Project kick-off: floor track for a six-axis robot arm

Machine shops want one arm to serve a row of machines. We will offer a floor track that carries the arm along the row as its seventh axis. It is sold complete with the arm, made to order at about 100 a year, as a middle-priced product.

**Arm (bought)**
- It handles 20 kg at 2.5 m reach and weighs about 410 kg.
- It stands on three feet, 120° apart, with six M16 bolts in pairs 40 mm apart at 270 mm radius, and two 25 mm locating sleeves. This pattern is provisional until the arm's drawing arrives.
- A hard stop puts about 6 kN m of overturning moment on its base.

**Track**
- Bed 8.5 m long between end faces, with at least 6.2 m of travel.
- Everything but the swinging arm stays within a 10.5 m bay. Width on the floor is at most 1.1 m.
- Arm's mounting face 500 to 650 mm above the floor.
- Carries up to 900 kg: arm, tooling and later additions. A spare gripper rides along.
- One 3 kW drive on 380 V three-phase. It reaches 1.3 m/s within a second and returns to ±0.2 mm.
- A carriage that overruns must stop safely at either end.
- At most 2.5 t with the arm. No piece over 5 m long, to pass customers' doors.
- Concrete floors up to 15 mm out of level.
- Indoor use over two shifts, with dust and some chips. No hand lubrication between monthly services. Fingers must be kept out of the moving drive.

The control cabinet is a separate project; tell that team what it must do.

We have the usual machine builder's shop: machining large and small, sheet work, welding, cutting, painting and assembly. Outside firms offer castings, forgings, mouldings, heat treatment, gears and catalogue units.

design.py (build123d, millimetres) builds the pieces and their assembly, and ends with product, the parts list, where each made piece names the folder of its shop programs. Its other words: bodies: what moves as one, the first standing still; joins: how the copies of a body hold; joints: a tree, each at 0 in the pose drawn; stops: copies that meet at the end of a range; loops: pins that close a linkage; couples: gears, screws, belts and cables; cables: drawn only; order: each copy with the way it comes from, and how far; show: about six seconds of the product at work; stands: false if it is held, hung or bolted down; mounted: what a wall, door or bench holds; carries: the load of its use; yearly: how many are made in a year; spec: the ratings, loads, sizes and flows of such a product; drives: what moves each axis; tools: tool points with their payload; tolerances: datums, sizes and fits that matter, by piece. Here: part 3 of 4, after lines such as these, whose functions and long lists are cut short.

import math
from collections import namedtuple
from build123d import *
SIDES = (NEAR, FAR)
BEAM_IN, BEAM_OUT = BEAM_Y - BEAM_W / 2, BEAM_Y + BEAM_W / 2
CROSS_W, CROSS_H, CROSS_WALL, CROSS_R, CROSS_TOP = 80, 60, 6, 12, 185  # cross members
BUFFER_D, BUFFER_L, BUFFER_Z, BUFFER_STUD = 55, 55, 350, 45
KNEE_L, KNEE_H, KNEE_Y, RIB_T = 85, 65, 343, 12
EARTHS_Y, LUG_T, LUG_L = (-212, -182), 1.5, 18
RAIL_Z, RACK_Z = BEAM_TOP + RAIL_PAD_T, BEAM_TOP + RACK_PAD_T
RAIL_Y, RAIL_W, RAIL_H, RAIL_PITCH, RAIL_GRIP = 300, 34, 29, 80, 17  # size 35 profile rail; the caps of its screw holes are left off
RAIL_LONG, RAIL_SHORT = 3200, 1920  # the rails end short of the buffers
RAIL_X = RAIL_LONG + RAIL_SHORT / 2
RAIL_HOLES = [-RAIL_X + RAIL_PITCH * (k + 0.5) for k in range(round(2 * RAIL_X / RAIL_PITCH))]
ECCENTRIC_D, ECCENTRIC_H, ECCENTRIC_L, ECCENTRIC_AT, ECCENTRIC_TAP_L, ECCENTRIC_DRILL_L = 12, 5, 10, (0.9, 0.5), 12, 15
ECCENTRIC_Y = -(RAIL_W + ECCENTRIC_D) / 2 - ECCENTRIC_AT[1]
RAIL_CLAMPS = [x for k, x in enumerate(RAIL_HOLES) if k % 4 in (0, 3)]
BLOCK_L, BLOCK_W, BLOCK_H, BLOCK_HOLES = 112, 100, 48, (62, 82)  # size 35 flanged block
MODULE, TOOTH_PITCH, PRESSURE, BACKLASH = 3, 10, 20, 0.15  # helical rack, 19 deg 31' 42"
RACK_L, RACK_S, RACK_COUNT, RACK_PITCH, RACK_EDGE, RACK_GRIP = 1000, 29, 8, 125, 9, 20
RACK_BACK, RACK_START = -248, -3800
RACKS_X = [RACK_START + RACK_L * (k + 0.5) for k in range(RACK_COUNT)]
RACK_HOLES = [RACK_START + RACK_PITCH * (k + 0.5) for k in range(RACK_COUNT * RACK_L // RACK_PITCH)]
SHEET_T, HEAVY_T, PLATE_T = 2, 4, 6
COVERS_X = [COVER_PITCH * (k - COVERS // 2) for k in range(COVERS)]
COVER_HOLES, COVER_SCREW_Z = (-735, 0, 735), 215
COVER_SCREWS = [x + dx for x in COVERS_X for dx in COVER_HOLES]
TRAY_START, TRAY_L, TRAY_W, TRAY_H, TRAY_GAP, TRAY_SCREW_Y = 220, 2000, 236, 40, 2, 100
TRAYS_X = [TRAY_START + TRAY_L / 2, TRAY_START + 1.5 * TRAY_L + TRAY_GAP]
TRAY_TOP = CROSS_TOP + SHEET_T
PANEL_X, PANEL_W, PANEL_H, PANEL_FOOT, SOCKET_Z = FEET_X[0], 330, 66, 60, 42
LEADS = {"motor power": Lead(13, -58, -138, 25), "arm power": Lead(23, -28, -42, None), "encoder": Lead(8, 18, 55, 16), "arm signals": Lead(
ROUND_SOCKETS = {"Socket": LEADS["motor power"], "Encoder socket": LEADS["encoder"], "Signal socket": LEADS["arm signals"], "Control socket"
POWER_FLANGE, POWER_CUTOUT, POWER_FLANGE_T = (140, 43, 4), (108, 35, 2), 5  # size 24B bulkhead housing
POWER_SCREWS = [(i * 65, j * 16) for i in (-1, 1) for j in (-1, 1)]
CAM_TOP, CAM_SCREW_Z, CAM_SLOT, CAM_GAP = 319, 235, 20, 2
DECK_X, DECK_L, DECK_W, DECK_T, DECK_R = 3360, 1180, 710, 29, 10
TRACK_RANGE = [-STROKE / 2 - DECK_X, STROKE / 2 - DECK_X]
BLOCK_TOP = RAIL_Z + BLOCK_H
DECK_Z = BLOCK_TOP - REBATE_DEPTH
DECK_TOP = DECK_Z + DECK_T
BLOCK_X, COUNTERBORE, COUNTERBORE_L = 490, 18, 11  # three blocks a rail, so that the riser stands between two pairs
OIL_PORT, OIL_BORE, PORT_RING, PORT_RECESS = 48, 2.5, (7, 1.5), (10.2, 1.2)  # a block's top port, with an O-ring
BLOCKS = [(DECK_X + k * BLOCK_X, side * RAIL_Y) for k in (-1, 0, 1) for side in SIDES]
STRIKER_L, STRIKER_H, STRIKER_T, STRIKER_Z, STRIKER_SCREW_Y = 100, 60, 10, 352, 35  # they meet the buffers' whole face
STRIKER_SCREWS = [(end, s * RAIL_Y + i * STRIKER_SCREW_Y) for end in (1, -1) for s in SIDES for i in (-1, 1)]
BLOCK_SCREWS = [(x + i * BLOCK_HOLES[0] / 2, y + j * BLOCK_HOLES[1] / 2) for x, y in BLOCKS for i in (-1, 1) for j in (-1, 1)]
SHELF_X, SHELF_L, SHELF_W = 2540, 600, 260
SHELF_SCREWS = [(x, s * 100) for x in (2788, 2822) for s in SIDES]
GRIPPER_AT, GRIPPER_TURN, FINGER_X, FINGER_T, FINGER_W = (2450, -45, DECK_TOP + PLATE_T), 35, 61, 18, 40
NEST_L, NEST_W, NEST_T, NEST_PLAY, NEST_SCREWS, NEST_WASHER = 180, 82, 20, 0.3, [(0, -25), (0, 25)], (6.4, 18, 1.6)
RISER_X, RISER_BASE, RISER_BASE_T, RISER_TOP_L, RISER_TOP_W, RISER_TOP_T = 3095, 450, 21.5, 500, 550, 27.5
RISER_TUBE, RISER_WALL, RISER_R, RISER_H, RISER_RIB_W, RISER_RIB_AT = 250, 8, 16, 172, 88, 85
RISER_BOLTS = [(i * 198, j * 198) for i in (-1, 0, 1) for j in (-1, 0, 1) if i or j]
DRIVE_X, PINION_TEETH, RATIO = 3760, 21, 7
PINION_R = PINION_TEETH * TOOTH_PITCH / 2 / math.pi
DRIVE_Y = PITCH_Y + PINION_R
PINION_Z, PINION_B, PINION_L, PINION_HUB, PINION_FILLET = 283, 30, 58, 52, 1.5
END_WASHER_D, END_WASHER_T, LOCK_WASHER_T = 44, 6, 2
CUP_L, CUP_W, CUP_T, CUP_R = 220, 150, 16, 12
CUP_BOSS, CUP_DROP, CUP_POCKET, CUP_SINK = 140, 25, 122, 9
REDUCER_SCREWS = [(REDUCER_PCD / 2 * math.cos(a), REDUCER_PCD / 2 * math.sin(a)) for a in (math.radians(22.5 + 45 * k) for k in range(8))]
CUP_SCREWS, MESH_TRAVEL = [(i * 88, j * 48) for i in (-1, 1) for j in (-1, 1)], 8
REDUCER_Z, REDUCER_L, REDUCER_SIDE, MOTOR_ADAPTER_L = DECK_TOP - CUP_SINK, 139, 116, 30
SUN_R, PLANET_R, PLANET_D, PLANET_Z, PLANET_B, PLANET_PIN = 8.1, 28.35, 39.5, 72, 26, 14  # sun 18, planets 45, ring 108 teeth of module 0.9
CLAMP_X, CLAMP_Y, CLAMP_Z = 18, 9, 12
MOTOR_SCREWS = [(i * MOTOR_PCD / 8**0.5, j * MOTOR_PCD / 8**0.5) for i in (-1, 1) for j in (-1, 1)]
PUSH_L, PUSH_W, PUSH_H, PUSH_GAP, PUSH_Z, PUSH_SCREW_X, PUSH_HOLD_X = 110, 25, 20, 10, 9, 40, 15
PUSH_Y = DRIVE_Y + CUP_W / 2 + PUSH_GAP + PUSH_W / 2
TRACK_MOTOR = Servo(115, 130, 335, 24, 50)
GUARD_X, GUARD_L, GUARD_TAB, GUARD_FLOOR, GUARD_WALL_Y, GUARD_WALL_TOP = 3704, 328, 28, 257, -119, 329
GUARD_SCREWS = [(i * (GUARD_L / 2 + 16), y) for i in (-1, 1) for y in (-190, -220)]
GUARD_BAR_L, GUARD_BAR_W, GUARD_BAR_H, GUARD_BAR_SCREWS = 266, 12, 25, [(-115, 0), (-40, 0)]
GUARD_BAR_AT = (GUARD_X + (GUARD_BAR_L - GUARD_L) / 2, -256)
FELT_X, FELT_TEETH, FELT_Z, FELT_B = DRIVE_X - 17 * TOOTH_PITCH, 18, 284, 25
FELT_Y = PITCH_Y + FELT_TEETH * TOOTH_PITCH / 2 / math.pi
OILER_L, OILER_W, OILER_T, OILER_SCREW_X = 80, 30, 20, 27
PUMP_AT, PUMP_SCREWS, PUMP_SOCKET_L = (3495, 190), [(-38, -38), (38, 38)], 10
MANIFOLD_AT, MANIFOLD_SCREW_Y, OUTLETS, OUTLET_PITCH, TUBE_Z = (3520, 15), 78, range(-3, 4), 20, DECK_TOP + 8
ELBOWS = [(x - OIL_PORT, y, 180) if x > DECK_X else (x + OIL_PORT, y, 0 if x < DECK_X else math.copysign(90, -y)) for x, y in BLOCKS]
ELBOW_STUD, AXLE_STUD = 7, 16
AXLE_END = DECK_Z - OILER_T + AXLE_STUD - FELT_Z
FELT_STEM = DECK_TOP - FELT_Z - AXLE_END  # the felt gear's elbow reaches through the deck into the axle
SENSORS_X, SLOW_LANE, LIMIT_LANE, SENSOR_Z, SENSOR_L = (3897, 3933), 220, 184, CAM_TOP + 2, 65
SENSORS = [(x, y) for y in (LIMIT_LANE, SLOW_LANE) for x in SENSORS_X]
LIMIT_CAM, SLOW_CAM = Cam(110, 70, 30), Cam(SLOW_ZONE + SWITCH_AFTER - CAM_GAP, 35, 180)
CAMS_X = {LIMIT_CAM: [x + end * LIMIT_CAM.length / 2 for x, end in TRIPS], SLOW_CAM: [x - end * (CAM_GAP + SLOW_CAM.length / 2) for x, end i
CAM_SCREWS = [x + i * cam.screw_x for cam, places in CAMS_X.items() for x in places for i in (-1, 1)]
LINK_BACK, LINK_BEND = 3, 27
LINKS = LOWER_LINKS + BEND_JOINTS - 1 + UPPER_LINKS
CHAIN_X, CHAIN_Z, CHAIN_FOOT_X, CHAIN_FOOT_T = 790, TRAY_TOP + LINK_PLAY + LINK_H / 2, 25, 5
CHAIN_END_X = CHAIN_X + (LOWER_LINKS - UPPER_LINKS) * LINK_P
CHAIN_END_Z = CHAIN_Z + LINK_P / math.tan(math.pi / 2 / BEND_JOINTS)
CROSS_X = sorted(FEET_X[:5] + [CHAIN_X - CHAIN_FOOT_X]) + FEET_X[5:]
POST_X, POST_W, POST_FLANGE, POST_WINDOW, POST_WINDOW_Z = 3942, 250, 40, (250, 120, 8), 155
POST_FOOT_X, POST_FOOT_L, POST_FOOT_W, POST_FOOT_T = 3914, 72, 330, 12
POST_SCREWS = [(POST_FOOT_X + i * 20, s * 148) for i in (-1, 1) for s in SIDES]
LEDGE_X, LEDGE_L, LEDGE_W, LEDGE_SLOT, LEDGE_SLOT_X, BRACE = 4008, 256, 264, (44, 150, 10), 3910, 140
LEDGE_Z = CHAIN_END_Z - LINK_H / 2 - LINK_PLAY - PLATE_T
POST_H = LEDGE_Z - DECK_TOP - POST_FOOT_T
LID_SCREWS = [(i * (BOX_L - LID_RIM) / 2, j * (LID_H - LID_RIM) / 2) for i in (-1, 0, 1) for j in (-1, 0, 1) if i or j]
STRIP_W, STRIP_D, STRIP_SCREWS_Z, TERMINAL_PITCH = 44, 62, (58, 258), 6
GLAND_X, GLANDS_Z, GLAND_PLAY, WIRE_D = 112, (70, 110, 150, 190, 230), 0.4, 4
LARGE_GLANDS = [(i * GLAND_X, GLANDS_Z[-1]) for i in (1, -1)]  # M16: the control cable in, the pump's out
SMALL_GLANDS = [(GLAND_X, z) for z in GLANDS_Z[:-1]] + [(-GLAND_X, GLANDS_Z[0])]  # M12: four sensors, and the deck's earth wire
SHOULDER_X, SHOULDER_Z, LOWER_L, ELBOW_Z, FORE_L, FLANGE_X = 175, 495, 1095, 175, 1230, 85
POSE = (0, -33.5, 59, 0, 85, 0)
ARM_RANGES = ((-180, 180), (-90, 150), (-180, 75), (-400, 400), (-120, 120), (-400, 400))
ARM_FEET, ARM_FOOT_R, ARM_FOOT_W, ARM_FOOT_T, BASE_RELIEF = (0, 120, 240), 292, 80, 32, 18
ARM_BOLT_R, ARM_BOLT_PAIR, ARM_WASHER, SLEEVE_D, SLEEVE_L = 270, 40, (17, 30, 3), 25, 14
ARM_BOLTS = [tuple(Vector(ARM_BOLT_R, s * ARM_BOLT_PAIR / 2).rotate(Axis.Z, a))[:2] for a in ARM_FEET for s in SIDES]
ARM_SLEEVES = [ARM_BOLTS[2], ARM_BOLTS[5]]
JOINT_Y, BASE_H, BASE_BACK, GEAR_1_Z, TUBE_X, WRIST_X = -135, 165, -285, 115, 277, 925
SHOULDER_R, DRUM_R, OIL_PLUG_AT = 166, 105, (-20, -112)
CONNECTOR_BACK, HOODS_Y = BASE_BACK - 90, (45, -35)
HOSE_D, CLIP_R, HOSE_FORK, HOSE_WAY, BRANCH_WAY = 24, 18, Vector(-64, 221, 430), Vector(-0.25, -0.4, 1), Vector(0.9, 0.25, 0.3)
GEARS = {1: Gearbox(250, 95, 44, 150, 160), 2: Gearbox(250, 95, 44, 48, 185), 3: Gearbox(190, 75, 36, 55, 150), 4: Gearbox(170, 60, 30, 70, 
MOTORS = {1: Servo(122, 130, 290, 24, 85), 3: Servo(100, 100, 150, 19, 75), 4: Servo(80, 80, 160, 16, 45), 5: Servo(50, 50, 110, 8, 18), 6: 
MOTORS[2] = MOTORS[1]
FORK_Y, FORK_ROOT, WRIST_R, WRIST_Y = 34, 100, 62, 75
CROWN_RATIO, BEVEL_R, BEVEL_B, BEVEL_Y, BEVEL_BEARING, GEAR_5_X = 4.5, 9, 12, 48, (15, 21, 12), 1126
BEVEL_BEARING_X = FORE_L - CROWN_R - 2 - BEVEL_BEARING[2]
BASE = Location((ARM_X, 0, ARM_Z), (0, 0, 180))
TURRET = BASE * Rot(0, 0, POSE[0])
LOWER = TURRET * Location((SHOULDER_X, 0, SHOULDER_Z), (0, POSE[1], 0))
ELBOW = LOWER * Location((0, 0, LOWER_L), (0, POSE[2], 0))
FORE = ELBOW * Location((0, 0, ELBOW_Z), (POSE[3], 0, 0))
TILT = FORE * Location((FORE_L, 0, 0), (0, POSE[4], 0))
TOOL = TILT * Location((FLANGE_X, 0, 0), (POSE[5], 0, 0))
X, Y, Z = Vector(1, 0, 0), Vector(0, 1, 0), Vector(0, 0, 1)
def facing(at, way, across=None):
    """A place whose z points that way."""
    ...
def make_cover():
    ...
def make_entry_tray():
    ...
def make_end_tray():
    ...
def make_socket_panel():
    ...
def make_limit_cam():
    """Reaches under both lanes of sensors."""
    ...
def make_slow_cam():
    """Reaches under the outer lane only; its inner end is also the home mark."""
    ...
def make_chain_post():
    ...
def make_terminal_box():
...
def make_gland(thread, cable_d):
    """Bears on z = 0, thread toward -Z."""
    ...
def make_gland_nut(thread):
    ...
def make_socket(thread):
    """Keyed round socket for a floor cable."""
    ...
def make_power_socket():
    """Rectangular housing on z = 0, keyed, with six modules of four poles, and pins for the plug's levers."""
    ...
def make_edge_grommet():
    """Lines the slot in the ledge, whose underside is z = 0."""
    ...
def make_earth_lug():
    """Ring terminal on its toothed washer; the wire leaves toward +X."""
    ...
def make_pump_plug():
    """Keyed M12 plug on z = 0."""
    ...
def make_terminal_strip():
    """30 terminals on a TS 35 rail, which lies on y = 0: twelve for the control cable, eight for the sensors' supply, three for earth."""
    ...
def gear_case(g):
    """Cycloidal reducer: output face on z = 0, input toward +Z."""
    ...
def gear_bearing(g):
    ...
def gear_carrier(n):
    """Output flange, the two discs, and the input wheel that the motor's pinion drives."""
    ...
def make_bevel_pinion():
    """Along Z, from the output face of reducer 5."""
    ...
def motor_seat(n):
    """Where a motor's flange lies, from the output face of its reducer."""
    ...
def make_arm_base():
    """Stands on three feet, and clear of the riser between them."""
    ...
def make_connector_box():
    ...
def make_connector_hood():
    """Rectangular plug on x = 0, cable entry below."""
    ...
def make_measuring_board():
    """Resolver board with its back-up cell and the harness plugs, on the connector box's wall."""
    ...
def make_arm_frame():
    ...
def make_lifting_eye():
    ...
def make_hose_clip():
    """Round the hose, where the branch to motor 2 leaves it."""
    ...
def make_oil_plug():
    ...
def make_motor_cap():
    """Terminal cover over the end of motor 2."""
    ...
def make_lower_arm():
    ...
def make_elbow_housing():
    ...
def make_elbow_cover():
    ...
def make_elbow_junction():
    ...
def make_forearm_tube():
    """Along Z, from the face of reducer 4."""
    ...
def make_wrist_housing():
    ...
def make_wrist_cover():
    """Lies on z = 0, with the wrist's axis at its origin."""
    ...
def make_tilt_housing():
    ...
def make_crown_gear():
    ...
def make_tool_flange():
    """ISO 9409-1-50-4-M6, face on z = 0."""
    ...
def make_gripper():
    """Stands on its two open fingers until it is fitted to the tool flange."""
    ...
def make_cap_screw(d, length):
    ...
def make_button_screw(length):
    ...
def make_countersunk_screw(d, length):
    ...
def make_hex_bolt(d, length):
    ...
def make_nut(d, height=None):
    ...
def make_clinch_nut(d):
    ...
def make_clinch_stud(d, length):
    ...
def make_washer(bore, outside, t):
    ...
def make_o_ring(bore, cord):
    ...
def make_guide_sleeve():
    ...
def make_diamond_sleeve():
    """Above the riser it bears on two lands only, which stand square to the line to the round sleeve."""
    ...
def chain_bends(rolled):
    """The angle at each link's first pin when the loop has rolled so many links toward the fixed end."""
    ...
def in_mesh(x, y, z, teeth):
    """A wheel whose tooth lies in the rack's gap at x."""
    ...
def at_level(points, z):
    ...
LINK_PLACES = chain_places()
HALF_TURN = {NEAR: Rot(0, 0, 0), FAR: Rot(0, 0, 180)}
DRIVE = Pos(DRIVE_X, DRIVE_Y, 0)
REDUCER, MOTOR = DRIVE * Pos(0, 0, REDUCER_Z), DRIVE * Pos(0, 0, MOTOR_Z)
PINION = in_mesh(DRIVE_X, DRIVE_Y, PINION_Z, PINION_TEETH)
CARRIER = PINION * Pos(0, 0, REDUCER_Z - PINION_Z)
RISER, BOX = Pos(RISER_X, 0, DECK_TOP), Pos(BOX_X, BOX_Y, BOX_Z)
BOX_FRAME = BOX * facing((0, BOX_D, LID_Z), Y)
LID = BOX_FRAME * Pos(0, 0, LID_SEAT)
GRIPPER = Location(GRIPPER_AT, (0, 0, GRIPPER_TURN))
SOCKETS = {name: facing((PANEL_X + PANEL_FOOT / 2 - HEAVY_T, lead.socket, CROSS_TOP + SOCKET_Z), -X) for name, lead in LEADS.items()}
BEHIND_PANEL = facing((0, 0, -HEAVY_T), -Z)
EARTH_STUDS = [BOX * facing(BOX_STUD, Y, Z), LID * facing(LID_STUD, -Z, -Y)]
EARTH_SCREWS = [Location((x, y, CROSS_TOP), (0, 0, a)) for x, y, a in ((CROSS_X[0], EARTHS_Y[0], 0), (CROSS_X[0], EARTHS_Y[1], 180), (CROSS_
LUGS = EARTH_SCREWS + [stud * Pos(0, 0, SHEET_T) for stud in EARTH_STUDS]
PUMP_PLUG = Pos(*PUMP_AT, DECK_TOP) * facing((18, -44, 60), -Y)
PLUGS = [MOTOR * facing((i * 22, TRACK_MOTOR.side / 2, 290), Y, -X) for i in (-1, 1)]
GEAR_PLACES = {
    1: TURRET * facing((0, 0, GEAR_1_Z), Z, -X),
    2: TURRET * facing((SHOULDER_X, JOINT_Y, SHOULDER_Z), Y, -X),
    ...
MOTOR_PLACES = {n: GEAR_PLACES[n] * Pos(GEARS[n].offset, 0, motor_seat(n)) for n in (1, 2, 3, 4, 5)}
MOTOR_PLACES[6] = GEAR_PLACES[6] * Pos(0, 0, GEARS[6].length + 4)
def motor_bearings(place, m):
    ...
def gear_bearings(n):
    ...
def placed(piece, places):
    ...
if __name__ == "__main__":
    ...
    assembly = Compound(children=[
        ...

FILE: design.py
        *placed(make_rail(RAIL_SHORT), [Pos(s * (RAIL_X - RAIL_SHORT / 2), s * RAIL_Y, RAIL_Z) for s in SIDES]),  # Short rail
        *placed(make_cap_screw(8, 30), [Pos(x, s * RAIL_Y, RAIL_Z + RAIL_GRIP) for s in SIDES for x in RAIL_HOLES]),  # Rail screw
        *placed(make_rail_clamp(), [Pos(x, s * RAIL_Y + ECCENTRIC_Y, RAIL_Z) for s in SIDES for x in RAIL_CLAMPS]),  # Rail clamp
        *placed(make_rack(), [Pos(x, RACK_BACK, RACK_Z) for x in RACKS_X]),  # Rack
        *placed(make_cap_screw(8, 30), [Pos(x, RACK_BACK + RACK_EDGE, RACK_Z + RACK_GRIP) for x in RACK_HOLES]),  # Rack screw
        *placed(make_cover(), [Pos(x, 0, 0) * HALF_TURN[s] * Pos(0, -BEAM_OUT, COVER_SCREW_Z) for s in SIDES for x in COVERS_X]),  # Cover
        *placed(make_button_screw(10), [facing((x, s * (BEAM_OUT + SHEET_T), COVER_SCREW_Z), Y * s) for s in SIDES for x in COVER_SCREWS]),  # Cover screw
        Pos(TRAYS_X[0], 0, CROSS_TOP) * make_entry_tray(),  # Entry tray-1
        Pos(TRAYS_X[1], 0, CROSS_TOP) * make_end_tray(),  # End tray-1
        *placed(make_button_screw(10), [Pos(x, s * TRAY_SCREW_Y, TRAY_TOP) for x in CROSS_X[2:6] for s in SIDES]),  # Tray screw
        Location((PANEL_X, 0, CROSS_TOP), (0, 0, -90)) * make_socket_panel(),  # Socket panel-1
        *placed(make_cap_screw(6, 12), [Pos(PANEL_X, s * TRAY_SCREW_Y, CROSS_TOP + HEAVY_T) for s in SIDES]),  # Panel screw
        SOCKETS["arm power"] * make_power_socket(),  # Power socket-1
        *placed(make_cap_screw(4, 10), [SOCKETS["arm power"] * place for place in at_level(POWER_SCREWS, POWER_FLANGE_T)]),  # Socket screw
        SOCKETS["motor power"] * make_socket(LEADS["motor power"].thread),  # Socket-1
        SOCKETS["motor power"] * BEHIND_PANEL * make_gland_nut(LEADS["motor power"].thread),  # Socket nut-1
        SOCKETS["encoder"] * make_socket(LEADS["encoder"].thread),  # Encoder socket-1
        SOCKETS["encoder"] * BEHIND_PANEL * make_gland_nut(LEADS["encoder"].thread),  # Encoder socket nut-1
        SOCKETS["arm signals"] * make_socket(LEADS["arm signals"].thread),  # Signal socket-1
        SOCKETS["arm signals"] * BEHIND_PANEL * make_gland_nut(LEADS["arm signals"].thread),  # Signal socket nut-1
        SOCKETS["control"] * make_socket(LEADS["control"].thread),  # Control socket-1
        SOCKETS["control"] * BEHIND_PANEL * make_gland_nut(LEADS["control"].thread),  # Control socket nut-1
        *placed(make_limit_cam(), [Pos(x, BEAM_IN, CAM_SCREW_Z) for x in CAMS_X[LIMIT_CAM]]),  # Limit cam
        *placed(make_slow_cam(), [Pos(x, BEAM_IN, CAM_SCREW_Z) for x in CAMS_X[SLOW_CAM]]),  # Slow cam
        *placed(make_cap_screw(6, 12), [facing((x, BEAM_IN - HEAVY_T, CAM_SCREW_Z), -Y) for x in CAM_SCREWS]),  # Cam screw
        Pos(CHAIN_X, 0, CHAIN_Z) * chain_end(True),  # Chain fixed end-1
        *placed(make_chain_link(), LINK_PLACES),  # Chain link
        Location((CHAIN_END_X, 0, CHAIN_END_Z), (0, 0, 180)) * chain_end(False),  # Chain moving end-1
        *placed(make_cap_screw(6, 16), [Pos(CHAIN_X - CHAIN_FOOT_X, s * TRAY_SCREW_Y, TRAY_TOP + CHAIN_FOOT_T) for s in SIDES]),  # Chain screw
        *placed(make_cap_screw(6, 12), at_level(shifted(LEDGE_SCREWS, LEDGE_X), LEDGE_Z + PLATE_T + CHAIN_FOOT_T)),  # Ledge screw
        *placed(make_earth_lug(), LUGS),  # Earth lug
        *placed(make_cap_screw(6, 10), [place * Pos(0, 0, LUG_T) for place in EARTH_SCREWS]),  # Earth screw
        *placed(make_runner_block(), [Location((x, y, RAIL_Z), (0, 0, 180 * (x > DECK_X))) for x, y in BLOCKS]),  # Runner block
        *placed(make_o_ring(*PORT_RING), [Pos(x, y, BLOCK_TOP - PORT_RECESS[1] / 2) for x, y, _ in ELBOWS]),  # Port ring
        Pos(DECK_X, 0, DECK_Z) * make_deck(),  # Deck-1
        *placed(make_cap_screw(10, 30), at_level(BLOCK_SCREWS, DECK_TOP - COUNTERBORE_L)),  # Block screw
        *placed(make_striker(), [facing((DECK_X + end * DECK_L / 2, s * RAIL_Y, STRIKER_Z), X * end) for end in (1, -1) for s in SIDES]),  # Striker
        *placed(make_countersunk_screw(8, 25), [facing((DECK_X + end * (DECK_L / 2 + STRIKER_T), y, STRIKER_Z), X * end) for end, y in STRIKER_SCREWS]),  # Striker screw
        Pos(SHELF_X, 0, DECK_TOP) * make_tool_shelf(),  # Tool shelf-1
        GRIPPER * make_gripper_nest(),  # Gripper nest-1
        *placed(make_washer(*NEST_WASHER), [GRIPPER * place for place in at_level(NEST_SCREWS, NEST_T)]),  # Nest washer
        *placed(make_cap_screw(6, 30), [GRIPPER * place for place in at_level(NEST_SCREWS, NEST_T + NEST_WASHER[2])]),  # Nest screw
        GRIPPER * make_gripper(),  # Gripper-1
        *placed(make_cap_screw(8, 20), at_level(SHELF_SCREWS + BOX_SCREWS, DECK_TOP + PLATE_T)),  # Deck screw
        RISER * make_riser_base(),  # Riser base-1
        RISER * Pos(0, 0, RISER_BASE_T) * make_riser_tube(),  # Riser tube-1
        *placed(make_riser_rib(), [RISER * Rot(0, 0, a) * facing((RISER_TUBE / 2, s * RISER_RIB_AT + RIB_T / 2, RISER_BASE_T), -Y) for a in range(0, 360, 90) for s in SIDES]),  # Riser rib
        RISER * Pos(0, 0, RISER_BASE_T + RISER_H) * make_riser_top(),  # Riser top-1
        *placed(make_cap_screw(16, 50), at_level(shifted(RISER_BOLTS, RISER_X), DECK_TOP + RISER_BASE_T)),  # Riser bolt
        BASE * Pos(*ARM_SLEEVES[0]) * make_guide_sleeve(),  # Guide sleeve-1
        BASE * Pos(*ARM_SLEEVES[1]) * make_diamond_sleeve(),  # Diamond sleeve-1
        *placed(make_washer(*ARM_WASHER), [BASE * place for place in at_level(ARM_BOLTS, ARM_FOOT_T)]),  # Arm washer
        *placed(make_cap_screw(16, 65), [BASE * place for place in at_level(ARM_BOLTS, ARM_FOOT_T + ARM_WASHER[2])]),  # Arm bolt
        Pos(POST_FOOT_X, 0, DECK_TOP) * make_post_foot(),  # Post foot-1
        facing((POST_X, 0, DECK_TOP + POST_FOOT_T + POST_H / 2), -X, Z) * make_chain_post(),  # Chain post-1
        *placed(make_cap_screw(8, 25), at_level(POST_SCREWS, DECK_TOP + POST_FOOT_T)),  # Post screw
        Pos(LEDGE_SLOT_X, 0, LEDGE_Z) * make_edge_grommet(),  # Edge grommet-1
        Pos(LEDGE_X, 0, LEDGE_Z) * make_chain_ledge(),  # Chain ledge-1
        facing((POST_X, PLATE_T / 2, LEDGE_Z), -Y) * make_ledge_brace(),  # Ledge brace-1
        BOX * Pos(0, 0, -PLATE_T) * make_box_floor(),  # Box floor-1
        BOX * make_terminal_box(),  # Terminal box-1
        BOX * make_box_roof(),  # Box roof-1
        BOX_FRAME * make_box_frame(),  # Box frame-1
        BOX_FRAME * Pos(0, 0, HEAVY_T) * make_box_gasket(),  # Box gasket-1
        LID * make_box_lid(),  # Box lid-1
        *placed(make_cap_screw(4, 10), [LID * place for place in at_level(LID_SCREWS, SHEET_T)]),  # Lid screw
        BOX * Pos(0, SHEET_T, 0) * make_terminal_strip(),  # Terminal strip-1
        *placed(make_clinch_nut(4), [BOX * facing((0, 0, z), -Y) for z in STRIP_SCREWS_Z]),  # Box nut
        *placed(make_clinch_stud(6, 12), EARTH_STUDS),  # Earth stud

        *placed(make_nut(6), [stud * Pos(0, 0, SHEET_T + LUG_T) for stud in EARTH_STUDS]),  # Earth nut
        *placed(make_cap_screw(4, 8), [BOX * facing((0, SHEET_T + 3, z), Y) for z in STRIP_SCREWS_Z]),  # Box screw
        *placed(make_gland(16, LEADS["control"].d), [BOX * facing((x, 0, z), -Y) for x, z in LARGE_GLANDS]),  # Large gland
        *placed(make_gland_nut(16), [BOX * facing((x, SHEET_T, z), Y) for x, z in LARGE_GLANDS]),  # Large gland nut
        *placed(make_gland(12, WIRE_D), [BOX * facing((x, 0, z), -Y) for x, z in SMALL_GLANDS]),  # Small gland
        *placed(make_gland_nut(12), [BOX * facing((x, SHEET_T, z), Y) for x, z in SMALL_GLANDS]),  # Small gland nut
        *placed(make_sensor(), at_level(SENSORS, SENSOR_Z)),  # Limit sensor
        *placed(make_nut(12, 6), at_level(SENSORS, DECK_TOP)),  # Sensor nut
        DRIVE * Pos(0, 0, DECK_TOP) * make_drive_cup(),  # Drive cup-1
        *placed(make_washer(13, 24, 2.5), [DRIVE * place for place in at_level(CUP_SCREWS, DECK_TOP + CUP_T)]),  # Cup washer
        *placed(make_cap_screw(12, 40), [DRIVE * place for place in at_level(CUP_SCREWS, DECK_TOP + CUP_T + 2.5)]),  # Cup screw
        Pos(DRIVE_X, PUSH_Y, DECK_TOP) * make_push_block(),  # Push block-1
        *placed(make_cap_screw(8, 35), at_level(PUSH_HOLDS, DECK_TOP + PUSH_H)),  # Push block screw
        *placed(make_hex_bolt(8, 50), [facing((DRIVE_X + i * PUSH_SCREW_X, DRIVE_Y + CUP_W / 2 + 50, DECK_TOP + PUSH_Z), Y) for i in (-1, 1)]),  # Push screw
        *placed(make_nut(8), [facing((DRIVE_X + i * PUSH_SCREW_X, PUSH_Y + PUSH_W / 2, DECK_TOP + PUSH_Z), Y) for i in (-1, 1)]),  # Push lock nut
        REDUCER * make_reducer_housing(),  # Reducer housing-1
        REDUCER * Pos(0, 0, REDUCER_L) * make_reducer_adapter(),  # Reducer adapter-1
        *placed(make_bearing(40, 80, 20), [REDUCER * Pos(0, 0, z) for z in (-2, 38)]),  # Reducer output bearing
        REDUCER * Pos(0, 0, -10) * make_shaft_seal(40, 62, 7),  # Reducer output seal-1
        REDUCER * Pos(0, 0, 112) * make_bearing(35, 62, 14),  # Reducer input bearing-1
        REDUCER * facing((0, 0, 137), -Z) * make_shaft_seal(35, 62, 7),  # Reducer input seal-1
        CARRIER * make_reducer_carrier(),  # Reducer carrier-1
        *placed(make_planet(), [CARRIER * place for place in at_level(planet_places(), PLANET_Z)]),  # Reducer planet
        REDUCER * make_reducer_sun(),  # Reducer sun-1
        REDUCER * facing((CLAMP_X, CLAMP_Y, REDUCER_L + CLAMP_Z), Y) * make_cap_screw(6, 25),  # Clamp screw-1
        *placed(make_cap_screw(8, 30), [DRIVE * facing((x, y, DECK_TOP - CUP_DROP), -Z) for x, y in REDUCER_SCREWS]),  # Reducer screw
        PINION * make_pinion(),  # Pinion-1
        DRIVE * facing((0, 0, PINION_Z), -Z) * make_end_washer(),  # End washer-1
        DRIVE * facing((0, 0, PINION_Z - END_WASHER_T), -Z) * make_washer(13, 19.5, LOCK_WASHER_T),  # Lock washer-1
        DRIVE * facing((0, 0, PINION_Z - END_WASHER_T - LOCK_WASHER_T), -Z) * make_cap_screw(12, 30),  # Pinion screw-1
        Pos(GUARD_X, 0, 0) * make_gear_guard(),  # Gear guard-1
        *placed(make_clinch_nut(6), [facing((GUARD_X + x, y, DECK_Z - SHEET_T), -Z) for x, y in GUARD_SCREWS]),  # Guard nut
        *placed(make_cap_screw(6, 35), at_level(shifted(GUARD_SCREWS, GUARD_X), DECK_TOP)),  # Guard screw
        Pos(*GUARD_BAR_AT, BLOCK_TOP - GUARD_BAR_H) * make_guard_bar(),  # Guard bar-1
        *placed(make_cap_screw(6, 40), at_level(shifted(GUARD_BAR_SCREWS, *GUARD_BAR_AT), DECK_TOP)),  # Guard bar screw
        MOTOR * make_motor_housing(TRACK_MOTOR),  # Track motor housing-1
        MOTOR * make_motor_stator(TRACK_MOTOR),  # Track motor stator-1
        MOTOR * make_motor_rotor(TRACK_MOTOR),  # Track motor rotor-1
        *placed(make_motor_bearing(TRACK_MOTOR), motor_bearings(MOTOR, TRACK_MOTOR)),  # Track motor bearing
        MOTOR * make_motor_brake(TRACK_MOTOR),  # Track motor brake-1
        MOTOR * make_motor_encoder(TRACK_MOTOR),  # Track motor encoder-1
        *placed(make_motor_plug(), PLUGS),  # Track motor plug
        *placed(make_cap_screw(8, 30), [MOTOR * place for place in at_level(MOTOR_SCREWS, 15)]),  # Motor screw
        Pos(FELT_X, FELT_Y, DECK_Z - OILER_T) * make_oiler_block(),  # Oiler block-1
        *placed(make_cap_screw(6, 40), at_level(OILER_SCREWS, DECK_TOP)),  # Oiler screw
        Pos(FELT_X, FELT_Y, FELT_Z) * make_felt_axle(),  # Felt gear axle-1
        in_mesh(FELT_X, FELT_Y, FELT_Z, FELT_TEETH) * make_felt_gear(),  # Felt gear-1
        *placed(make_oil_elbow(), [Location((x, y, DECK_TOP), (0, 0, a)) for x, y, a in ELBOWS]),  # Oil elbow
        Location((FELT_X, FELT_Y, DECK_TOP), (0, 0, 90)) * make_oil_elbow(FELT_STEM),  # Long oil elbow-1
        Pos(*MANIFOLD_AT, DECK_TOP) * make_oil_manifold(),  # Oil manifold-1
        *placed(make_cap_screw(6, 25), at_level(MANIFOLD_SCREWS, DECK_TOP + 16)),  # Manifold screw
        Pos(*PUMP_AT, DECK_TOP) * make_oil_pump(),  # Oil pump-1
        Pos(*PUMP_AT, DECK_TOP + 85) * make_oil_tank(),  # Oil tank-1
        PUMP_PLUG * make_pump_plug(),  # Pump plug-1
        *placed(make_cap_screw(6, 16), at_level(shifted(PUMP_SCREWS, *PUMP_AT), DECK_TOP + 5)),  # Pump screw
        BASE * make_arm_base(),  # Arm base-1
        BASE * make_connector_box(),  # Arm connector box-1
        *placed(make_connector_hood(), [BASE * Pos(CONNECTOR_BACK, y, 0) for y in HOODS_Y]),  # Arm plug
        BASE * make_measuring_board(),  # Arm measuring board-1
        TURRET * make_arm_frame(),  # Arm frame-1
        TURRET * Location((SHOULDER_X, -80, SHOULDER_Z), (0, -45, 0)) * Pos(0, 0, SHOULDER_R) * make_lifting_eye(),  # Lifting eye-1
        TURRET * Plane(HOSE_FORK, z_dir=HOSE_WAY).location * make_hose_clip(),  # Hose clip-1
        *placed(make_oil_plug(), [TURRET * facing((SHOULDER_X + OIL_PLUG_AT[0], JOINT_Y + motor_seat(2) + 26, SHOULDER_Z + OIL_PLUG_AT[1]), Y), TURRET * Rot(0, 0, 75) * facing((162, 0, 215), X)]),  # Oil plug
        LOWER * make_lower_arm(),  # Lower arm-1
        ELBOW * make_elbow_housing(),  # Elbow housing-1
        ELBOW * make_elbow_cover(),  # Elbow cover-1
        ELBOW * make_elbow_junction(),  # Elbow junction-1
        FORE * facing((TUBE_X, 0, 0), X) * make_forearm_tube(),  # Forearm tube-1
        FORE * make_wrist_housing(),  # Wrist housing-1
        *placed(make_wrist_cover(), [FORE * facing((FORE_L, s * WRIST_Y, 0), Y * s) for s in SIDES]),  # Wrist cover
        TILT * make_tilt_housing(),  # Tilt housing-1
        *placed(make_bearing(30, 47, 9), [FORE * facing((FORE_L, s * FORK_Y, 0), Y * s) for s in SIDES]),  # Wrist bearing
        TILT * facing((0, BEVEL_Y + BEVEL_R, 0), Y) * make_crown_gear(),  # Crown gear-1
        FORE * facing((GEAR_5_X, BEVEL_Y, 0), X) * make_bevel_pinion(),  # Bevel pinion-1
        FORE * facing((BEVEL_BEARING_X, BEVEL_Y, 0), X) * make_bearing(*BEVEL_BEARING),  # Bevel bearing-1
        TOOL * facing((0, 0, 0), X) * make_tool_flange(),  # Tool flange-1
        MOTOR_PLACES[2] * Pos(0, 0, MOTORS[2].length) * make_motor_cap(),  # Motor cap-1
        *placed(gear_case(GEARS[1]), [GEAR_PLACES[1], GEAR_PLACES[2]]),  # Main gear case
        *placed(gear_bearing(GEARS[1]), gear_bearings(1) + gear_bearings(2)),  # Main gear bearing
        GEAR_PLACES[1] * gear_carrier(1),  # Turret gear carrier-1
        GEAR_PLACES[2] * gear_carrier(2),  # Shoulder gear carrier-1
        GEAR_PLACES[3] * gear_case(GEARS[3]),  # Elbow gear case-1
        *placed(gear_bearing(GEARS[3]), gear_bearings(3)),  # Elbow gear bearing
        GEAR_PLACES[3] * gear_carrier(3),  # Elbow gear carrier-1
        GEAR_PLACES[4] * gear_case(GEARS[4]),  # Roll gear case-1
        *placed(gear_bearing(GEARS[4]), gear_bearings(4)),  # Roll gear bearing
        GEAR_PLACES[4] * gear_carrier(4),  # Roll gear carrier-1
        GEAR_PLACES[5] * gear_case(GEARS[5]),  # Tilt gear case-1
        *placed(gear_bearing(GEARS[5]), gear_bearings(5)),  # Tilt gear bearing
        GEAR_PLACES[5] * gear_carrier(5),  # Tilt gear carrier-1
        GEAR_PLACES[6] * gear_case(GEARS[6]),  # Flange gear case-1
        *placed(gear_bearing(GEARS[6]), gear_bearings(6)),  # Flange gear bearing
        GEAR_PLACES[6] * gear_carrier(6),  # Flange gear carrier-1
        *placed(make_motor_housing(MOTORS[1]), [MOTOR_PLACES[1], MOTOR_PLACES[2]]),  # Main motor housing
        *placed(make_motor_stator(MOTORS[1]), [MOTOR_PLACES[1], MOTOR_PLACES[2]]),  # Main motor stator
        *placed(make_motor_rotor(MOTORS[1]), [MOTOR_PLACES[1], MOTOR_PLACES[2]]),  # Main motor rotor
        *placed(make_motor_bearing(MOTORS[1]), motor_bearings(MOTOR_PLACES[1], MOTORS[1]) + motor_bearings(MOTOR_PLACES[2], MOTORS[2])),  # Main motor bearing
        *placed(make_motor_brake(MOTORS[1]), [MOTOR_PLACES[1], MOTOR_PLACES[2]]),  # Main motor brake
        *placed(make_motor_encoder(MOTORS[1]), [MOTOR_PLACES[1], MOTOR_PLACES[2]]),  # Main motor encoder
        MOTOR_PLACES[3] * make_motor_housing(MOTORS[3]),  # Elbow motor housing-1
        MOTOR_PLACES[3] * make_motor_stator(MOTORS[3]),  # Elbow motor stator-1
        MOTOR_PLACES[3] * make_motor_rotor(MOTORS[3]),  # Elbow motor rotor-1
        *placed(make_motor_bearing(MOTORS[3]), motor_bearings(MOTOR_PLACES[3], MOTORS[3])),  # Elbow motor bearing
        MOTOR_PLACES[3] * make_motor_brake(MOTORS[3]),  # Elbow motor brake-1
        MOTOR_PLACES[3] * make_motor_encoder(MOTORS[3]),  # Elbow motor encoder-1
        MOTOR_PLACES[4] * make_motor_housing(MOTORS[4]),  # Roll motor housing-1
        MOTOR_PLACES[4] * make_motor_stator(MOTORS[4]),  # Roll motor stator-1
        MOTOR_PLACES[4] * make_motor_rotor(MOTORS[4]),  # Roll motor rotor-1
        *placed(make_motor_bearing(MOTORS[4]), motor_bearings(MOTOR_PLACES[4], MOTORS[4])),  # Roll motor bearing
        MOTOR_PLACES[4] * make_motor_brake(MOTORS[4]),  # Roll motor brake-1
        MOTOR_PLACES[4] * make_motor_encoder(MOTORS[4]),  # Roll motor encoder-1
        MOTOR_PLACES[5] * make_motor_housing(MOTORS[5]),  # Tilt motor housing-1
        MOTOR_PLACES[5] * make_motor_stator(MOTORS[5]),  # Tilt motor stator-1
        MOTOR_PLACES[5] * make_motor_rotor(MOTORS[5]),  # Tilt motor rotor-1
        *placed(make_motor_bearing(MOTORS[5]), motor_bearings(MOTOR_PLACES[5], MOTORS[5])),  # Tilt motor bearing
        MOTOR_PLACES[5] * make_motor_brake(MOTORS[5]),  # Tilt motor brake-1
        MOTOR_PLACES[5] * make_motor_encoder(MOTORS[5]),  # Tilt motor encoder-1
        MOTOR_PLACES[6] * make_motor_housing(MOTORS[6]),  # Flange motor housing-1
        MOTOR_PLACES[6] * make_motor_stator(MOTORS[6]),  # Flange motor stator-1
        MOTOR_PLACES[6] * make_motor_rotor(MOTORS[6]),  # Flange motor rotor-1
        *placed(make_motor_bearing(MOTORS[6]), motor_bearings(MOTOR_PLACES[6], MOTORS[6])),  # Flange motor bearing
        MOTOR_PLACES[6] * make_motor_brake(MOTORS[6]),  # Flange motor brake-1
        MOTOR_PLACES[6] * make_motor_encoder(MOTORS[6]),  # Flange motor encoder-1
    ])

# ================================================================ product
GREY, WHITE = "#aeb7c0 paint", "#f1f1ec paint"
S235, S355, DC01 = "mild steel S235", "structural steel S355", "steel DC01"


def copies(name, last, first=1):
    return [f"{name}-{k}" for k in range(first, last + 1)]


def ones(*names):
    return [f"{name}-1" for name in names]


def made(names, material=S235, finish=GREY):
    return {name: {"folder": name.lower().replace(" ", "_"), "material": material, "finish": finish} for name in names}


def bought(what, finish, material, grams, *threads):
    return {"bought": what, "finish": finish, "material": material, "grams": grams, **({"threads": list(threads)} if threads else {})}


def thread(male, d, pitch, z0, z1, at=(0, 0)):
    return {"male": male, "d": d, "pitch": pitch, "from": [*at, z0], "to": [*at, z1]}


def motor_parts(name, unit, m, grams):
    """A servo's parts, each with its share of the whole mass."""
    parts = {"housing": (WHITE, "aluminium A380", 0.26), "stator": ("copper", "electrical steel M270-35A", 0.37), "rotor": ("steel", "steel C45", 0.23), "bearing": ("steel", "bearing steel 100Cr6", 0.0095 * m.shaft**3 / grams), "brake": ("blackened steel", "steel C45", 0.11), "encoder": ("black plastic", "PBT-GF30", 0.01)}
    return {f"{name} motor {part}": bought(unit, finish, material, round(grams * share)) for part, (finish, material, share) in parts.items()}


def motor_copies(name, k=1):
    """What stands still in a servo."""
    return [f"{name} motor {part}-{k}" for part in ("housing", "stator", "brake", "encoder")] + copies(f"{name} motor bearing", 2 * k, 2 * k - 1)


SERVO = "AC servo motor 380 V 3 kW, 14.3 N m, with 24 V 20 N m brake and absolute encoder"
PLANETARY = "planetary reducer size 120, 7:1, 300 N m rated, output on two tapered roller bearings 30208"
ARM = "six-axis arm ABB IRB 4600-20/2.50, complete with its servo motors and cycloidal reducers"
CHAIN = "drag chain 52 x 150, pitch 70, R300"
FELT = "felt lubricating gear module 3, 18 teeth, on its axle"
PUMP = "oil pump 24 V 12 W with 0.5 l tank and level switch"
STEEL, IRON, ALLOY = "bearing steel 100Cr6", "ductile iron", "aluminium A356"

# Screws on the carriage, the rails and the rack go in with threadlocker, which is no piece
FASTENERS = {
    "Holding stud": "ROD M16x130", "Stud nut": "ISO4032 M16", "Levelling screw": "ISO4017 M16x100", "Levelling lock nut": "ISO4032 M16",
    "Splice bolt": "ISO4762 M12x55", "Splice nut": "ISO4032 M12", "Dowel": "ISO2338 12x40", "End bolt": "ISO4762 M16x50", "Rail screw": "ISO4762 M8x30", "Rack screw": "ISO4762 M8x30",
    "Striker screw": "ISO10642 M8x25", "Socket screw": "ISO4762 M4x10", "Lid screw": "ISO4762 M4x10", "Clamp screw": "ISO4762 M6x25",
    "Tray screw": "ISO7380 M6x10", "Panel screw": "ISO4762 M6x12", "Cam screw": "ISO4762 M6x12", "Chain screw": "ISO4762 M6x16", "Block screw": "ISO4762 M10x30", "Deck screw": "ISO4762 M8x20",
    "Riser bolt": "ISO4762 M16x50", "Arm washer": "ISO7089 M16", "Arm bolt": "ISO4762 M16x65", "Box screw": "ISO4762 M4x8", "Cup washer": "ISO7089 M12",
    "Cup screw": "ISO4762 M12x40", "Push block screw": "ISO4762 M8x35", "Push screw": "ISO4017 M8x50", "Push lock nut": "ISO4032 M8", "Reducer screw": "ISO4762 M8x30", "Pinion screw": "ISO4762 M12x30",
    "Motor screw": "ISO4762 M8x30", "Oiler screw": "ISO4762 M6x40", "Manifold screw": "ISO4762 M6x25", "Pump screw": "ISO4762 M6x16",
    "Ledge screw": "ISO4762 M6x12", "Post screw": "ISO4762 M8x25", "Guard screw": "ISO4762 M6x35", "Guard bar screw": "ISO4762 M6x40",
}
ARM_PIECES = {
    "Lower arm": {**bought(ARM, WHITE, IRON, 73000), "inside": "#3a2c28 paint"},
    **{name: bought(ARM, WHITE, material, grams) for name, material, grams in (
        ("Arm base", IRON, 62000), ("Arm frame", IRON, 86000), ("Elbow housing", ALLOY, 18500), ("Elbow cover", ALLOY, 6000), ("Forearm tube", IRON, 13000),
        ("Wrist housing", ALLOY, 2900), ("Wrist cover", ALLOY, 450), ("Tilt housing", ALLOY, 1200), ("Motor cap", ALLOY, 1500), ("Lifting eye", "steel C45", 270))},
    **{name: bought(ARM, "steel", STEEL, grams) for name, grams in (
        ("Main gear case", 12000), ("Main gear bearing", 1000), ("Turret gear carrier", 24000), ("Shoulder gear carrier", 19000), ("Elbow gear case", 5500), ("Elbow gear bearing", 450),
        ("Elbow gear carrier", 9000), ("Roll gear case", 3400), ("Roll gear bearing", 300), ("Roll gear carrier", 6500), ("Flange gear case", 230), ("Flange gear bearing", 20),
        ("Flange gear carrier", 400), ("Wrist bearing", 50), ("Crown gear", 340), ("Tool flange", 170),
        ("Tilt gear case", 95), ("Tilt gear bearing", 10), ("Tilt gear carrier", 280), ("Bevel pinion", 110), ("Bevel bearing", 12))},
    "Oil plug": bought(ARM, "blackened steel", "steel C45", 40),
    "Arm connector box": bought(ARM, "black paint", DC01, 2600),
    "Arm plug": bought(ARM, "dark grey paint", "aluminium A380", 350),
    "Arm measuring board": bought(ARM, "green plastic", "FR4", 300),
    "Hose clip": bought(ARM, "black plastic", "PA6", 20),
    "Elbow junction": bought(ARM, "dark grey plastic", "PA6", 70),
    **motor_parts("Main", ARM, MOTORS[1], 17500), **motor_parts("Elbow", ARM, MOTORS[3], 6300), **motor_parts("Roll", ARM, MOTORS[4], 4200),
    **motor_parts("Tilt", ARM, MOTORS[5], 1100), **motor_parts("Flange", ARM, MOTORS[6], 550),
}
PIECES = {
    **made(["Long near beam", "Long far beam", "Short near beam", "Short far beam", "Long rack pad", "Long rail pad", "Short rack pad", "Short rail pad", "End rack pad", "End rail pad", "Cross member", "Section flange", "Flange knee", "Foot plate", "Foot gusset"]),
    **made(["End plate", "Riser top"], S355),
    **made(["Deck", "Tool shelf", "Riser base", "Riser tube", "Riser rib", "Post foot", "Chain post", "Chain ledge", "Ledge brace", "Drive cup", "Box floor", "Box frame", "Striker"]),
    **made(["Cover", "Entry tray", "End tray", "Terminal box", "Box roof", "Box lid", "Gear guard"], DC01),
    **made(["Floor plate", "Socket panel", "Limit cam", "Slow cam"], finish="zinc steel"),
    **made(["Box gasket"], "rubber NBR", "black rubber"),
    **made(["Gripper nest"], "acetal (POM)", "#d5d8dc plastic"),
    **made(["Push block", "Oiler block", "Guard bar"], finish="blackened steel"),
    **made(["End washer"], "steel C45", "blackened steel"),
    **{name: {"bought": size, "finish": "blackened steel"} for name, size in FASTENERS.items()},
    **{name: {"bought": size, "finish": "zinc steel"} for name, size in (
        ("Cover screw", "ISO7380 M6x10"), ("Buffer nut", "ISO4032 M12"), ("Sensor nut", "ISO4035 M12x1"), ("Box nut", "CLINCH M4"), ("Guard nut", "CLINCH M6"),
        ("Earth stud", "STUD M6x12"), ("Earth nut", "ISO4032 M6"), ("Earth screw", "ISO4762 M6x10"), ("Nest screw", "ISO4762 M6x30"))},
    "Lock washer": bought("wedge-lock washer pair M12", "zinc steel", "steel C45", 2.5),
    "Earth lug": bought("ring terminal M6 for 6 mm2, with toothed washer", "nickel", "copper", 3),
    "Edge grommet": bought("edge grommet for 6 mm plate", "black rubber", "rubber EPDM", 12),
    "Stud washer": bought("heavy washer DIN 7349 M16", "blackened steel", "steel C45", 48),
    "Nest washer": bought("large washer DIN 9021 M6", "zinc steel", "steel C45", 3),
    "Anchor": bought("bonded anchor M16 with washer and nut", "zinc steel", "bolt steel 23MnB4", 140),
    "Guide sleeve": bought("guide sleeve 25 x 14 for an M16 bolt, hardened and ground", "steel", STEEL, 27),
    "Diamond sleeve": bought("guide sleeve 25 x 14 for an M16 bolt, relieved as a diamond pin, hardened and ground to js5", "steel", STEEL, 25),
    "Port ring": {"bought": "ORING 7x1.5", "finish": "black rubber", "material": "rubber NBR"},
    "Rail clamp": bought("eccentric clamping screw M6 for guide rails", "blackened steel", "bolt steel 23MnB4", 6, thread(True, 6, 1, 0, -ECCENTRIC_L)),
    "Long rail": bought("linear guide rail size 35 x 3200, hardened and ground", "steel", STEEL, 20200),
    "Short rail": bought("linear guide rail size 35 x 1920, hardened and ground", "steel", STEEL, 12100),
    "Runner block": bought("linear guide ball block size 35, flanged, with wipers", "steel", STEEL, 1560, *[thread(False, 10, 1.5, BLOCK_H, 30, (i * BLOCK_HOLES[0] / 2, j * BLOCK_HOLES[1] / 2)) for i in (-1, 1) for j in (-1, 1)]),
    "Rack": bought("helical rack module 3, 29 x 29 x 1000, hardened and ground", "steel", "steel C45", 5700),
    # The pinion comes with the rack from a gear maker, who grinds its flanks after hardening.
    "Pinion": bought(f"helical pinion module 3, {PINION_TEETH} teeth, bore 32 H6, case-hardened 60 HRC, ground to quality 6", "steel", "case-hardening steel 16MnCr5", 880),
    "Buffer": bought("polyurethane buffer 55 x 55, 120 J, with M12 stud", "#d8362c plastic", "TPU", 170, thread(True, 12, 1.75, 0, -BUFFER_STUD)),
    "Chain link": bought(CHAIN + ", link", "#2c2e30 plastic", "PA6-GF30", 220),
    "Chain fixed end": bought(CHAIN + ", fixed end bracket with strain relief clamp", "#2c2e30 plastic", "PA6-GF30", 165),
    "Chain moving end": bought(CHAIN + ", moving end bracket with strain relief clamp", "#2c2e30 plastic", "PA6-GF30", 155),
    **motor_parts("Track", SERVO, TRACK_MOTOR, 18000),
    "Track motor plug": bought(SERVO, "nickel", "zinc", 120),
    "Reducer housing": bought(PLANETARY, "#b9aa92 paint", "alloy steel 42CrMo4", 7000, *[thread(False, 8, 1.25, 0, 20, at) for at in REDUCER_SCREWS]),
    "Reducer adapter": bought(PLANETARY, "black paint", "aluminium 6061-T6", 980, *[thread(False, 8, 1.25, MOTOR_ADAPTER_L, 0, at) for at in MOTOR_SCREWS]),
    "Reducer carrier": bought(PLANETARY, "steel", "alloy steel 42CrMo4", 2000, thread(False, 12, 1.75, PINION_Z + 3 - REDUCER_Z, PINION_Z + 31 - REDUCER_Z)),
    "Reducer sun": bought(PLANETARY, "steel", STEEL, 420, {"male": False, "d": 6, "pitch": 1, "from": [CLAMP_X, -1, REDUCER_L + CLAMP_Z], "to": [CLAMP_X, -18, REDUCER_L + CLAMP_Z]}),
    **{name: bought(PLANETARY, "steel", STEEL, grams) for name, grams in (("Reducer planet", 250), ("Reducer output bearing", 430), ("Reducer input bearing", 150))},
    **{name: bought(PLANETARY, "black rubber", "rubber NBR", 20) for name in ("Reducer output seal", "Reducer input seal")},
    "Felt gear": bought(FELT, "#d9d2bc plastic", "felt", 25),
    "Felt gear axle": bought(FELT, "steel", "steel C45", 75, thread(True, 12, 1.75, AXLE_END - AXLE_STUD, AXLE_END), thread(False, 6, 1, AXLE_END, AXLE_END - ELBOW_STUD - 2)),
    "Oil elbow": bought("elbow fitting M6 taper for 4 mm oil tube", "brass", "brass C360", 14, thread(True, 6, 1, 0, -ELBOW_STUD)),
    "Long oil elbow": bought("long elbow fitting M6 taper for 4 mm oil tube", "brass", "brass C360", 26, thread(True, 6, 1, -FELT_STEM, -FELT_STEM - ELBOW_STUD)),
    "Oil manifold": bought("metering oil distributor, 7 outlets", "brass", "brass C360", 500),
    "Oil pump": bought(PUMP, "black plastic", "PA6-GF30", 1100),
    "Pump plug": bought(PUMP, "black plastic", "PA6", 8),
    "Oil tank": bought(PUMP, "clear", "PC", 90),
    "Limit sensor": bought("inductive proximity sensor M12 x 1, 24 V, PNP, normally closed, 4 mm", "nickel", "brass C360", 30, thread(True, 12, 1, 0.5, SENSOR_L - 6)),
    "Gripper": {**bought("two-finger gripper, ISO 9409-1-50", WHITE, "aluminium 6061-T6", 2200), "prop": True},
    "Terminal strip": bought("terminal strip 500 V 32 A on TS 35 rail", "grey plastic", "PA6 V0", 650),
    "Power socket": bought("rectangular socket size 24B, screened, 24 poles 40 A 830 V and earth, with its lead", "dark grey paint", "aluminium A380", 380),
    **{name: bought(f"keyed round socket M{ROUND_SOCKETS[name].thread}, screened, {poles}, with moulded-on lead", "nickel", "zinc", grams, thread(True, ROUND_SOCKETS[name].thread, 1.5, 0, -14)) for name, poles, grams in (
        ("Socket", "6 poles 630 V 30 A", 90), ("Signal socket", "12 poles 60 V", 65), ("Control socket", "12 poles 60 V", 55), ("Encoder socket", "8 poles 30 V", 45))},
    **{f"{name} nut": bought(f"gland lock nut M{lead.thread}", "nickel", "brass C360", lead.thread // 2, thread(False, lead.thread, 1.5, 0, 5)) for name, lead in ROUND_SOCKETS.items()},
    **{name: bought(f"cable gland M{d}", "black plastic", "PA6", d // 2, thread(True, d, 1.5, 0, -10)) for name, d in (("Large gland", 16), ("Small gland", 12))},
    **{name: bought(f"gland lock nut M{d}", "nickel", "brass C360", d // 2, thread(False, d, 1.5, 0, 5)) for name, d in (("Large gland nut", 16), ("Small gland nut", 12))},
    **ARM_PIECES,
}

TRACK_SERVO = motor_copies("Track") + copies("Track motor plug", 2)
REDUCER_CASE = ones("Reducer housing", "Reducer adapter", "Reducer output seal", "Reducer input bearing", "Reducer input seal") + copies("Reducer output bearing", 2)
REDUCER_OUTPUT = ones("Reducer carrier") + copies("Reducer planet", 3)
ARM_BASE = ones("Arm base", "Arm connector box", "Arm measuring board", "Turret gear carrier") + copies("Arm plug", 2)
ARM_BODIES = {
    "turret": ones("Arm frame", "Hose clip", "Motor cap", "Lifting eye") + copies("Oil plug", 2) + copies("Main gear case", 2) + copies("Main gear bearing", 4) + motor_copies("Main", 1) + motor_copies("Main", 2),
    "lower arm": ones("Lower arm", "Shoulder gear carrier", "Elbow gear carrier"),
    "elbow": ones("Elbow housing", "Elbow cover", "Elbow junction", "Elbow gear case", "Roll gear case") + copies("Elbow gear bearing", 2) + copies("Roll gear bearing", 2) + motor_copies("Elbow") + motor_copies("Roll"),
    "forearm": ones("Forearm tube", "Roll gear carrier", "Wrist housing", "Tilt gear case", "Bevel bearing") + copies("Tilt gear bearing", 2) + copies("Wrist cover", 2) + copies("Wrist bearing", 2) + motor_copies("Tilt"),
    "bevel pinion": ones("Bevel pinion", "Tilt gear carrier"),
    "wrist": ones("Tilt housing", "Crown gear", "Flange gear case") + copies("Flange gear bearing", 2) + motor_copies("Flange"),
    "flange": ones("Tool flange", "Flange gear carrier"),
}
ArmAxis = namedtuple("ArmAxis", "on moves place way motor_on motor wheel rated peak speed")
ARM_AXES = {
    1: ArmAxis("carriage", "turret", TURRET * Pos(0, 0, BASE_H), Z, "turret", "Main motor {}-1", "Turret gear carrier-1", 2100, 5300, 175),
    2: ArmAxis("turret", "lower arm", LOWER * Pos(0, JOINT_Y, 0), Y, "turret", "Main motor {}-2", "Shoulder gear carrier-1", 2400, 6100, 175),
    3: ArmAxis("lower arm", "elbow", ELBOW * Pos(0, JOINT_Y, 0), Y, "elbow", "Elbow motor {}-1", "Elbow gear carrier-1", 720, 1900, 175),
    4: ArmAxis("elbow", "forearm", FORE * Pos(TUBE_X, 0, 0), X, "elbow", "Roll motor {}-1", "Roll gear carrier-1", 115, 300, 360),
    5: ArmAxis("forearm", "wrist", TILT, Y, "forearm", "Tilt motor {}-1", "Tilt gear carrier-1", 42, 120, 360),
    6: ArmAxis("wrist", "flange", TOOL * Pos(-12, 0, 0), X, "wrist", "Flange motor {}-1", "Flange gear carrier-1", 20, 55, 500),
}
BODIES = {
    "bed": ones("Long near beam"),
    "carriage": ones("Deck", "Tool shelf", "Riser base", "Riser tube", "Riser top", "Post foot", "Chain post", "Chain ledge", "Ledge brace", "Chain moving end", "Terminal box", "Box lid", "Terminal strip", "Drive cup", "Push block", "Oiler block", "Felt gear axle", "Oil manifold", "Oil pump", "Oil tank")
    + ones("Pump plug", "Box floor", "Box roof", "Box frame", "Box gasket", "Gear guard", "Guard bar", "Edge grommet", "Gripper nest", "Long oil elbow")
    + [c for name, count in (
        ("Runner block", 6), ("Port ring", 6), ("Block screw", 24), ("Striker", 4), ("Striker screw", 8), ("Deck screw", 8), ("Nest washer", 2), ("Nest screw", 2), ("Riser rib", 8), ("Riser bolt", 8),
        ("Guide sleeve", 1), ("Diamond sleeve", 1), ("Arm washer", 6), ("Arm bolt", 6), ("Box screw", 2), ("Lid screw", 8), ("Large gland", 2), ("Large gland nut", 2),
        ("Small gland", 5), ("Small gland nut", 5), ("Limit sensor", 4), ("Sensor nut", 4), ("Cup washer", 4), ("Cup screw", 4), ("Push block screw", 2), ("Push screw", 2), ("Push lock nut", 2), ("Reducer screw", 8),
        ("Motor screw", 4), ("Oiler screw", 2), ("Oil elbow", 6), ("Manifold screw", 2), ("Pump screw", 2), ("Post screw", 4), ("Ledge screw", 2), ("Guard screw", 4), ("Guard nut", 4), ("Box nut", 2),
        ("Earth stud", 2), ("Earth nut", 2), ("Guard bar screw", 2)) for c in copies(name, count)]
    + copies("Dowel", 4, 3) + copies("Earth lug", 6, 4) + copies("Earth screw", 4, 4) + TRACK_SERVO + REDUCER_CASE + ARM_BASE,
    "pinion": REDUCER_OUTPUT + ones("Pinion", "End washer", "Lock washer", "Pinion screw"),
    "track rotor": ones("Track motor rotor", "Reducer sun", "Clamp screw"),
    "felt gear": ones("Felt gear"),
    "gripper": ones("Gripper"),
    **ARM_BODIES,
    **{f"rotor {n}": [axis.motor.format("rotor")] for n, axis in ARM_AXES.items()},
    **{f"link {k}": [f"Chain link-{k}"] for k in range(1, LINKS + 1)},
}


def point(place, at=(0, 0, 0)):
    return [round(v, 4) for v in (place * Pos(*at)).position]


def heading(place, way):
    return [round(v, 7) for v in (place * Pos(Vector(way).normalized())).position - place.position]


def hinge(name, on, moves, place, way, **more):
    return {"name": name, "type": "hinge", "on": on, "moves": moves, "at": point(place), "axis": heading(place, way), **more}


JOINTS = [
    {"name": "track", "type": "slide", "on": "bed", "moves": "carriage", "at": [DECK_X, 0, RAIL_Z + RAIL_H], "axis": [1, 0, 0], "range": TRACK_RANGE},
    {"name": "gripper", "type": "slide", "on": "carriage", "moves": "gripper", "at": list(GRIPPER_AT), "axis": [0, 0, 1], "range": [0, 200], "comes_out": True},
    hinge("pinion", "carriage", "pinion", REDUCER * Pos(0, 0, 28), Z),
    hinge("track rotor", "carriage", "track rotor", MOTOR, Z),
    hinge("felt gear", "carriage", "felt gear", Pos(FELT_X, FELT_Y, FELT_Z + FELT_B / 2), Z),
    # The arm's own ranges; the controller keeps it clear of the bed and the floor, which it could reach.
    *[hinge(f"axis {n}", a.on, a.moves, a.place, a.way, range=[end - POSE[n - 1] for end in ARM_RANGES[n - 1]]) for n, a in ARM_AXES.items()],
    hinge("bevel pinion", "forearm", "bevel pinion", GEAR_PLACES[5], Z),
    *[hinge(f"rotor {n}", a.motor_on, f"rotor {n}", MOTOR_PLACES[n], Z) for n, a in ARM_AXES.items()],
    *[hinge(f"link {k + 1}", f"link {k}" if k else "bed", f"link {k + 1}", place, -Y, range=[-LINK_BACK - bend, LINK_BEND - bend] if k else [0, LINK_BACK + LINK_BEND], limp=True) for k, (place, bend) in enumerate(zip(LINK_PLACES, chain_bends(0)))],
]
COUPLES = [
    {"follows": "pinion", "drive": "track", "ratio": -360 / (PINION_TEETH * TOOTH_PITCH), "between": ["Pinion-1", f"Rack-{RACK_COUNT}"]},
    {"follows": "felt gear", "drive": "track", "ratio": -360 / (FELT_TEETH * TOOTH_PITCH), "between": ["Felt gear-1", f"Rack-{RACK_COUNT}"]},
    {"follows": "track rotor", "drive": "pinion", "ratio": RATIO, "between": ["Reducer sun-1", "Reducer planet-1"], "unit": True},
    {"follows": "bevel pinion", "drive": "axis 5", "ratio": -CROWN_RATIO, "between": ["Bevel pinion-1", "Crown gear-1"], "unit": True},
    *[{"follows": f"rotor {n}", "drive": "bevel pinion" if n == 5 else f"axis {n}", "ratio": GEARS[n].ratio, "between": [a.motor.format("rotor"), a.wheel], "unit": True} for n, a in ARM_AXES.items()],
]
# 14.3 N m through 7:1 at 95% on the pinion's pitch radius, up to 2,000 rpm or 1 m/s; the top speed is 1.5 m/s.
# The motor's peak is 285 N m at the reducer, under its rating, and puts 24 kN on a front bearing of 74 kN static rating.
THRUST = round(14.3 * RATIO * 0.95 / PINION_R * 1000)
TOP_SPEED = 3000 * PINION_TEETH * TOOTH_PITCH / RATIO / 60
DRIVES = [
    {"joint": "track", "by": ["Track motor stator-1", "Track motor rotor-1"], "rated": THRUST, "peak": 3 * THRUST, "speed": TOP_SPEED, "brake": True},
    *[{"joint": f"axis {n}", "by": [a.motor.format("stator"), a.motor.format("rotor")], "rated": a.rated, "peak": a.peak, "speed": a.speed, "brake": True} for n, a in ARM_AXES.items()],
]


def section_parts(name):
    """The copies in one bed section: beams and rail pads (near, far), rack pads, cross members, flanges, knees, feet."""
    k = name == "Short"
    return (ones(f"{name} near beam", f"{name} far beam"), copies(f"{name} rail pad", 2) + copies("End rail pad", 2 * k + 2, 2 * k + 1), [f"{name} rack pad-1", f"End rack pad-{k + 1}"],
            copies("Cross member", 11, 7) if k else copies("Cross member", 6), copies("Section flange", 2 * k + 2, 2 * k + 1), copies("Flange knee", 4 * k + 4, 4 * k + 1), range(10 * k + 1, 10 * k + 11))


def section_welds(name):
    """MAG fillet welds. The frame is straightened to 2 mm and stress relieved before its seats and ends are machined."""
    beams, pads, rack_pads, crosses, flanges, knees, feet = section_parts(name)
    pairs = [*zip(pads, 2 * beams), *[(pad, beams[0]) for pad in rack_pads], *zip(rack_pads, pads[::2]), *[(c, b) for c in crosses + flanges for b in beams]]
    pairs += [(knee, other) for k, knee in enumerate(knees) for other in (beams[k % 2], flanges[k // 2])]
    pairs += [(f"Foot gusset-{g}", other) for f in feet for g in (2 * f - 1, 2 * f) for other in (beams[(f - 1) % 2], f"Foot plate-{f}")]
    return pairs


WELDS = section_welds("Long") + section_welds("Short") + [("Riser tube-1", "Riser base-1"), ("Riser top-1", "Riser tube-1")]
WELDS += [(rib, other) for rib in copies("Riser rib", 8) for other in ones("Riser tube", "Riser base", "Riser top")]
WELDS += [(wall, end) for wall in ones("Terminal box", "Box frame") for end in ones("Box floor", "Box roof")]

WELDS += [("Box frame-1", "Terminal box-1"), ("Chain post-1", "Post foot-1"), ("Chain ledge-1", "Chain post-1"), ("Ledge brace-1", "Chain post-1"), ("Ledge brace-1", "Chain ledge-1")]
JOINS = [[a, b, "weld"] for a, b in WELDS]
JOINS += [[pin, seat, "press"] for pins, seat in (
    (["Dowel-1"], "Section flange-1"), (["Dowel-2"], "Section flange-4"), (copies("Dowel", 4, 3), "Deck-1"), (ones("Guide sleeve", "Diamond sleeve"), "Riser top-1"),
    (copies("Box nut", 2) + ["Earth stud-1"], "Terminal box-1"), (["Earth stud-2"], "Box lid-1"), (copies("Guard nut", 4), "Gear guard-1")) for pin in pins]
JOINS += [["Reducer sun-1", "Track motor rotor-1", "clamp"]]


def put(names, way=Z, travel=150):
    return {"put": list(names), "from": list(way), "travel": travel}
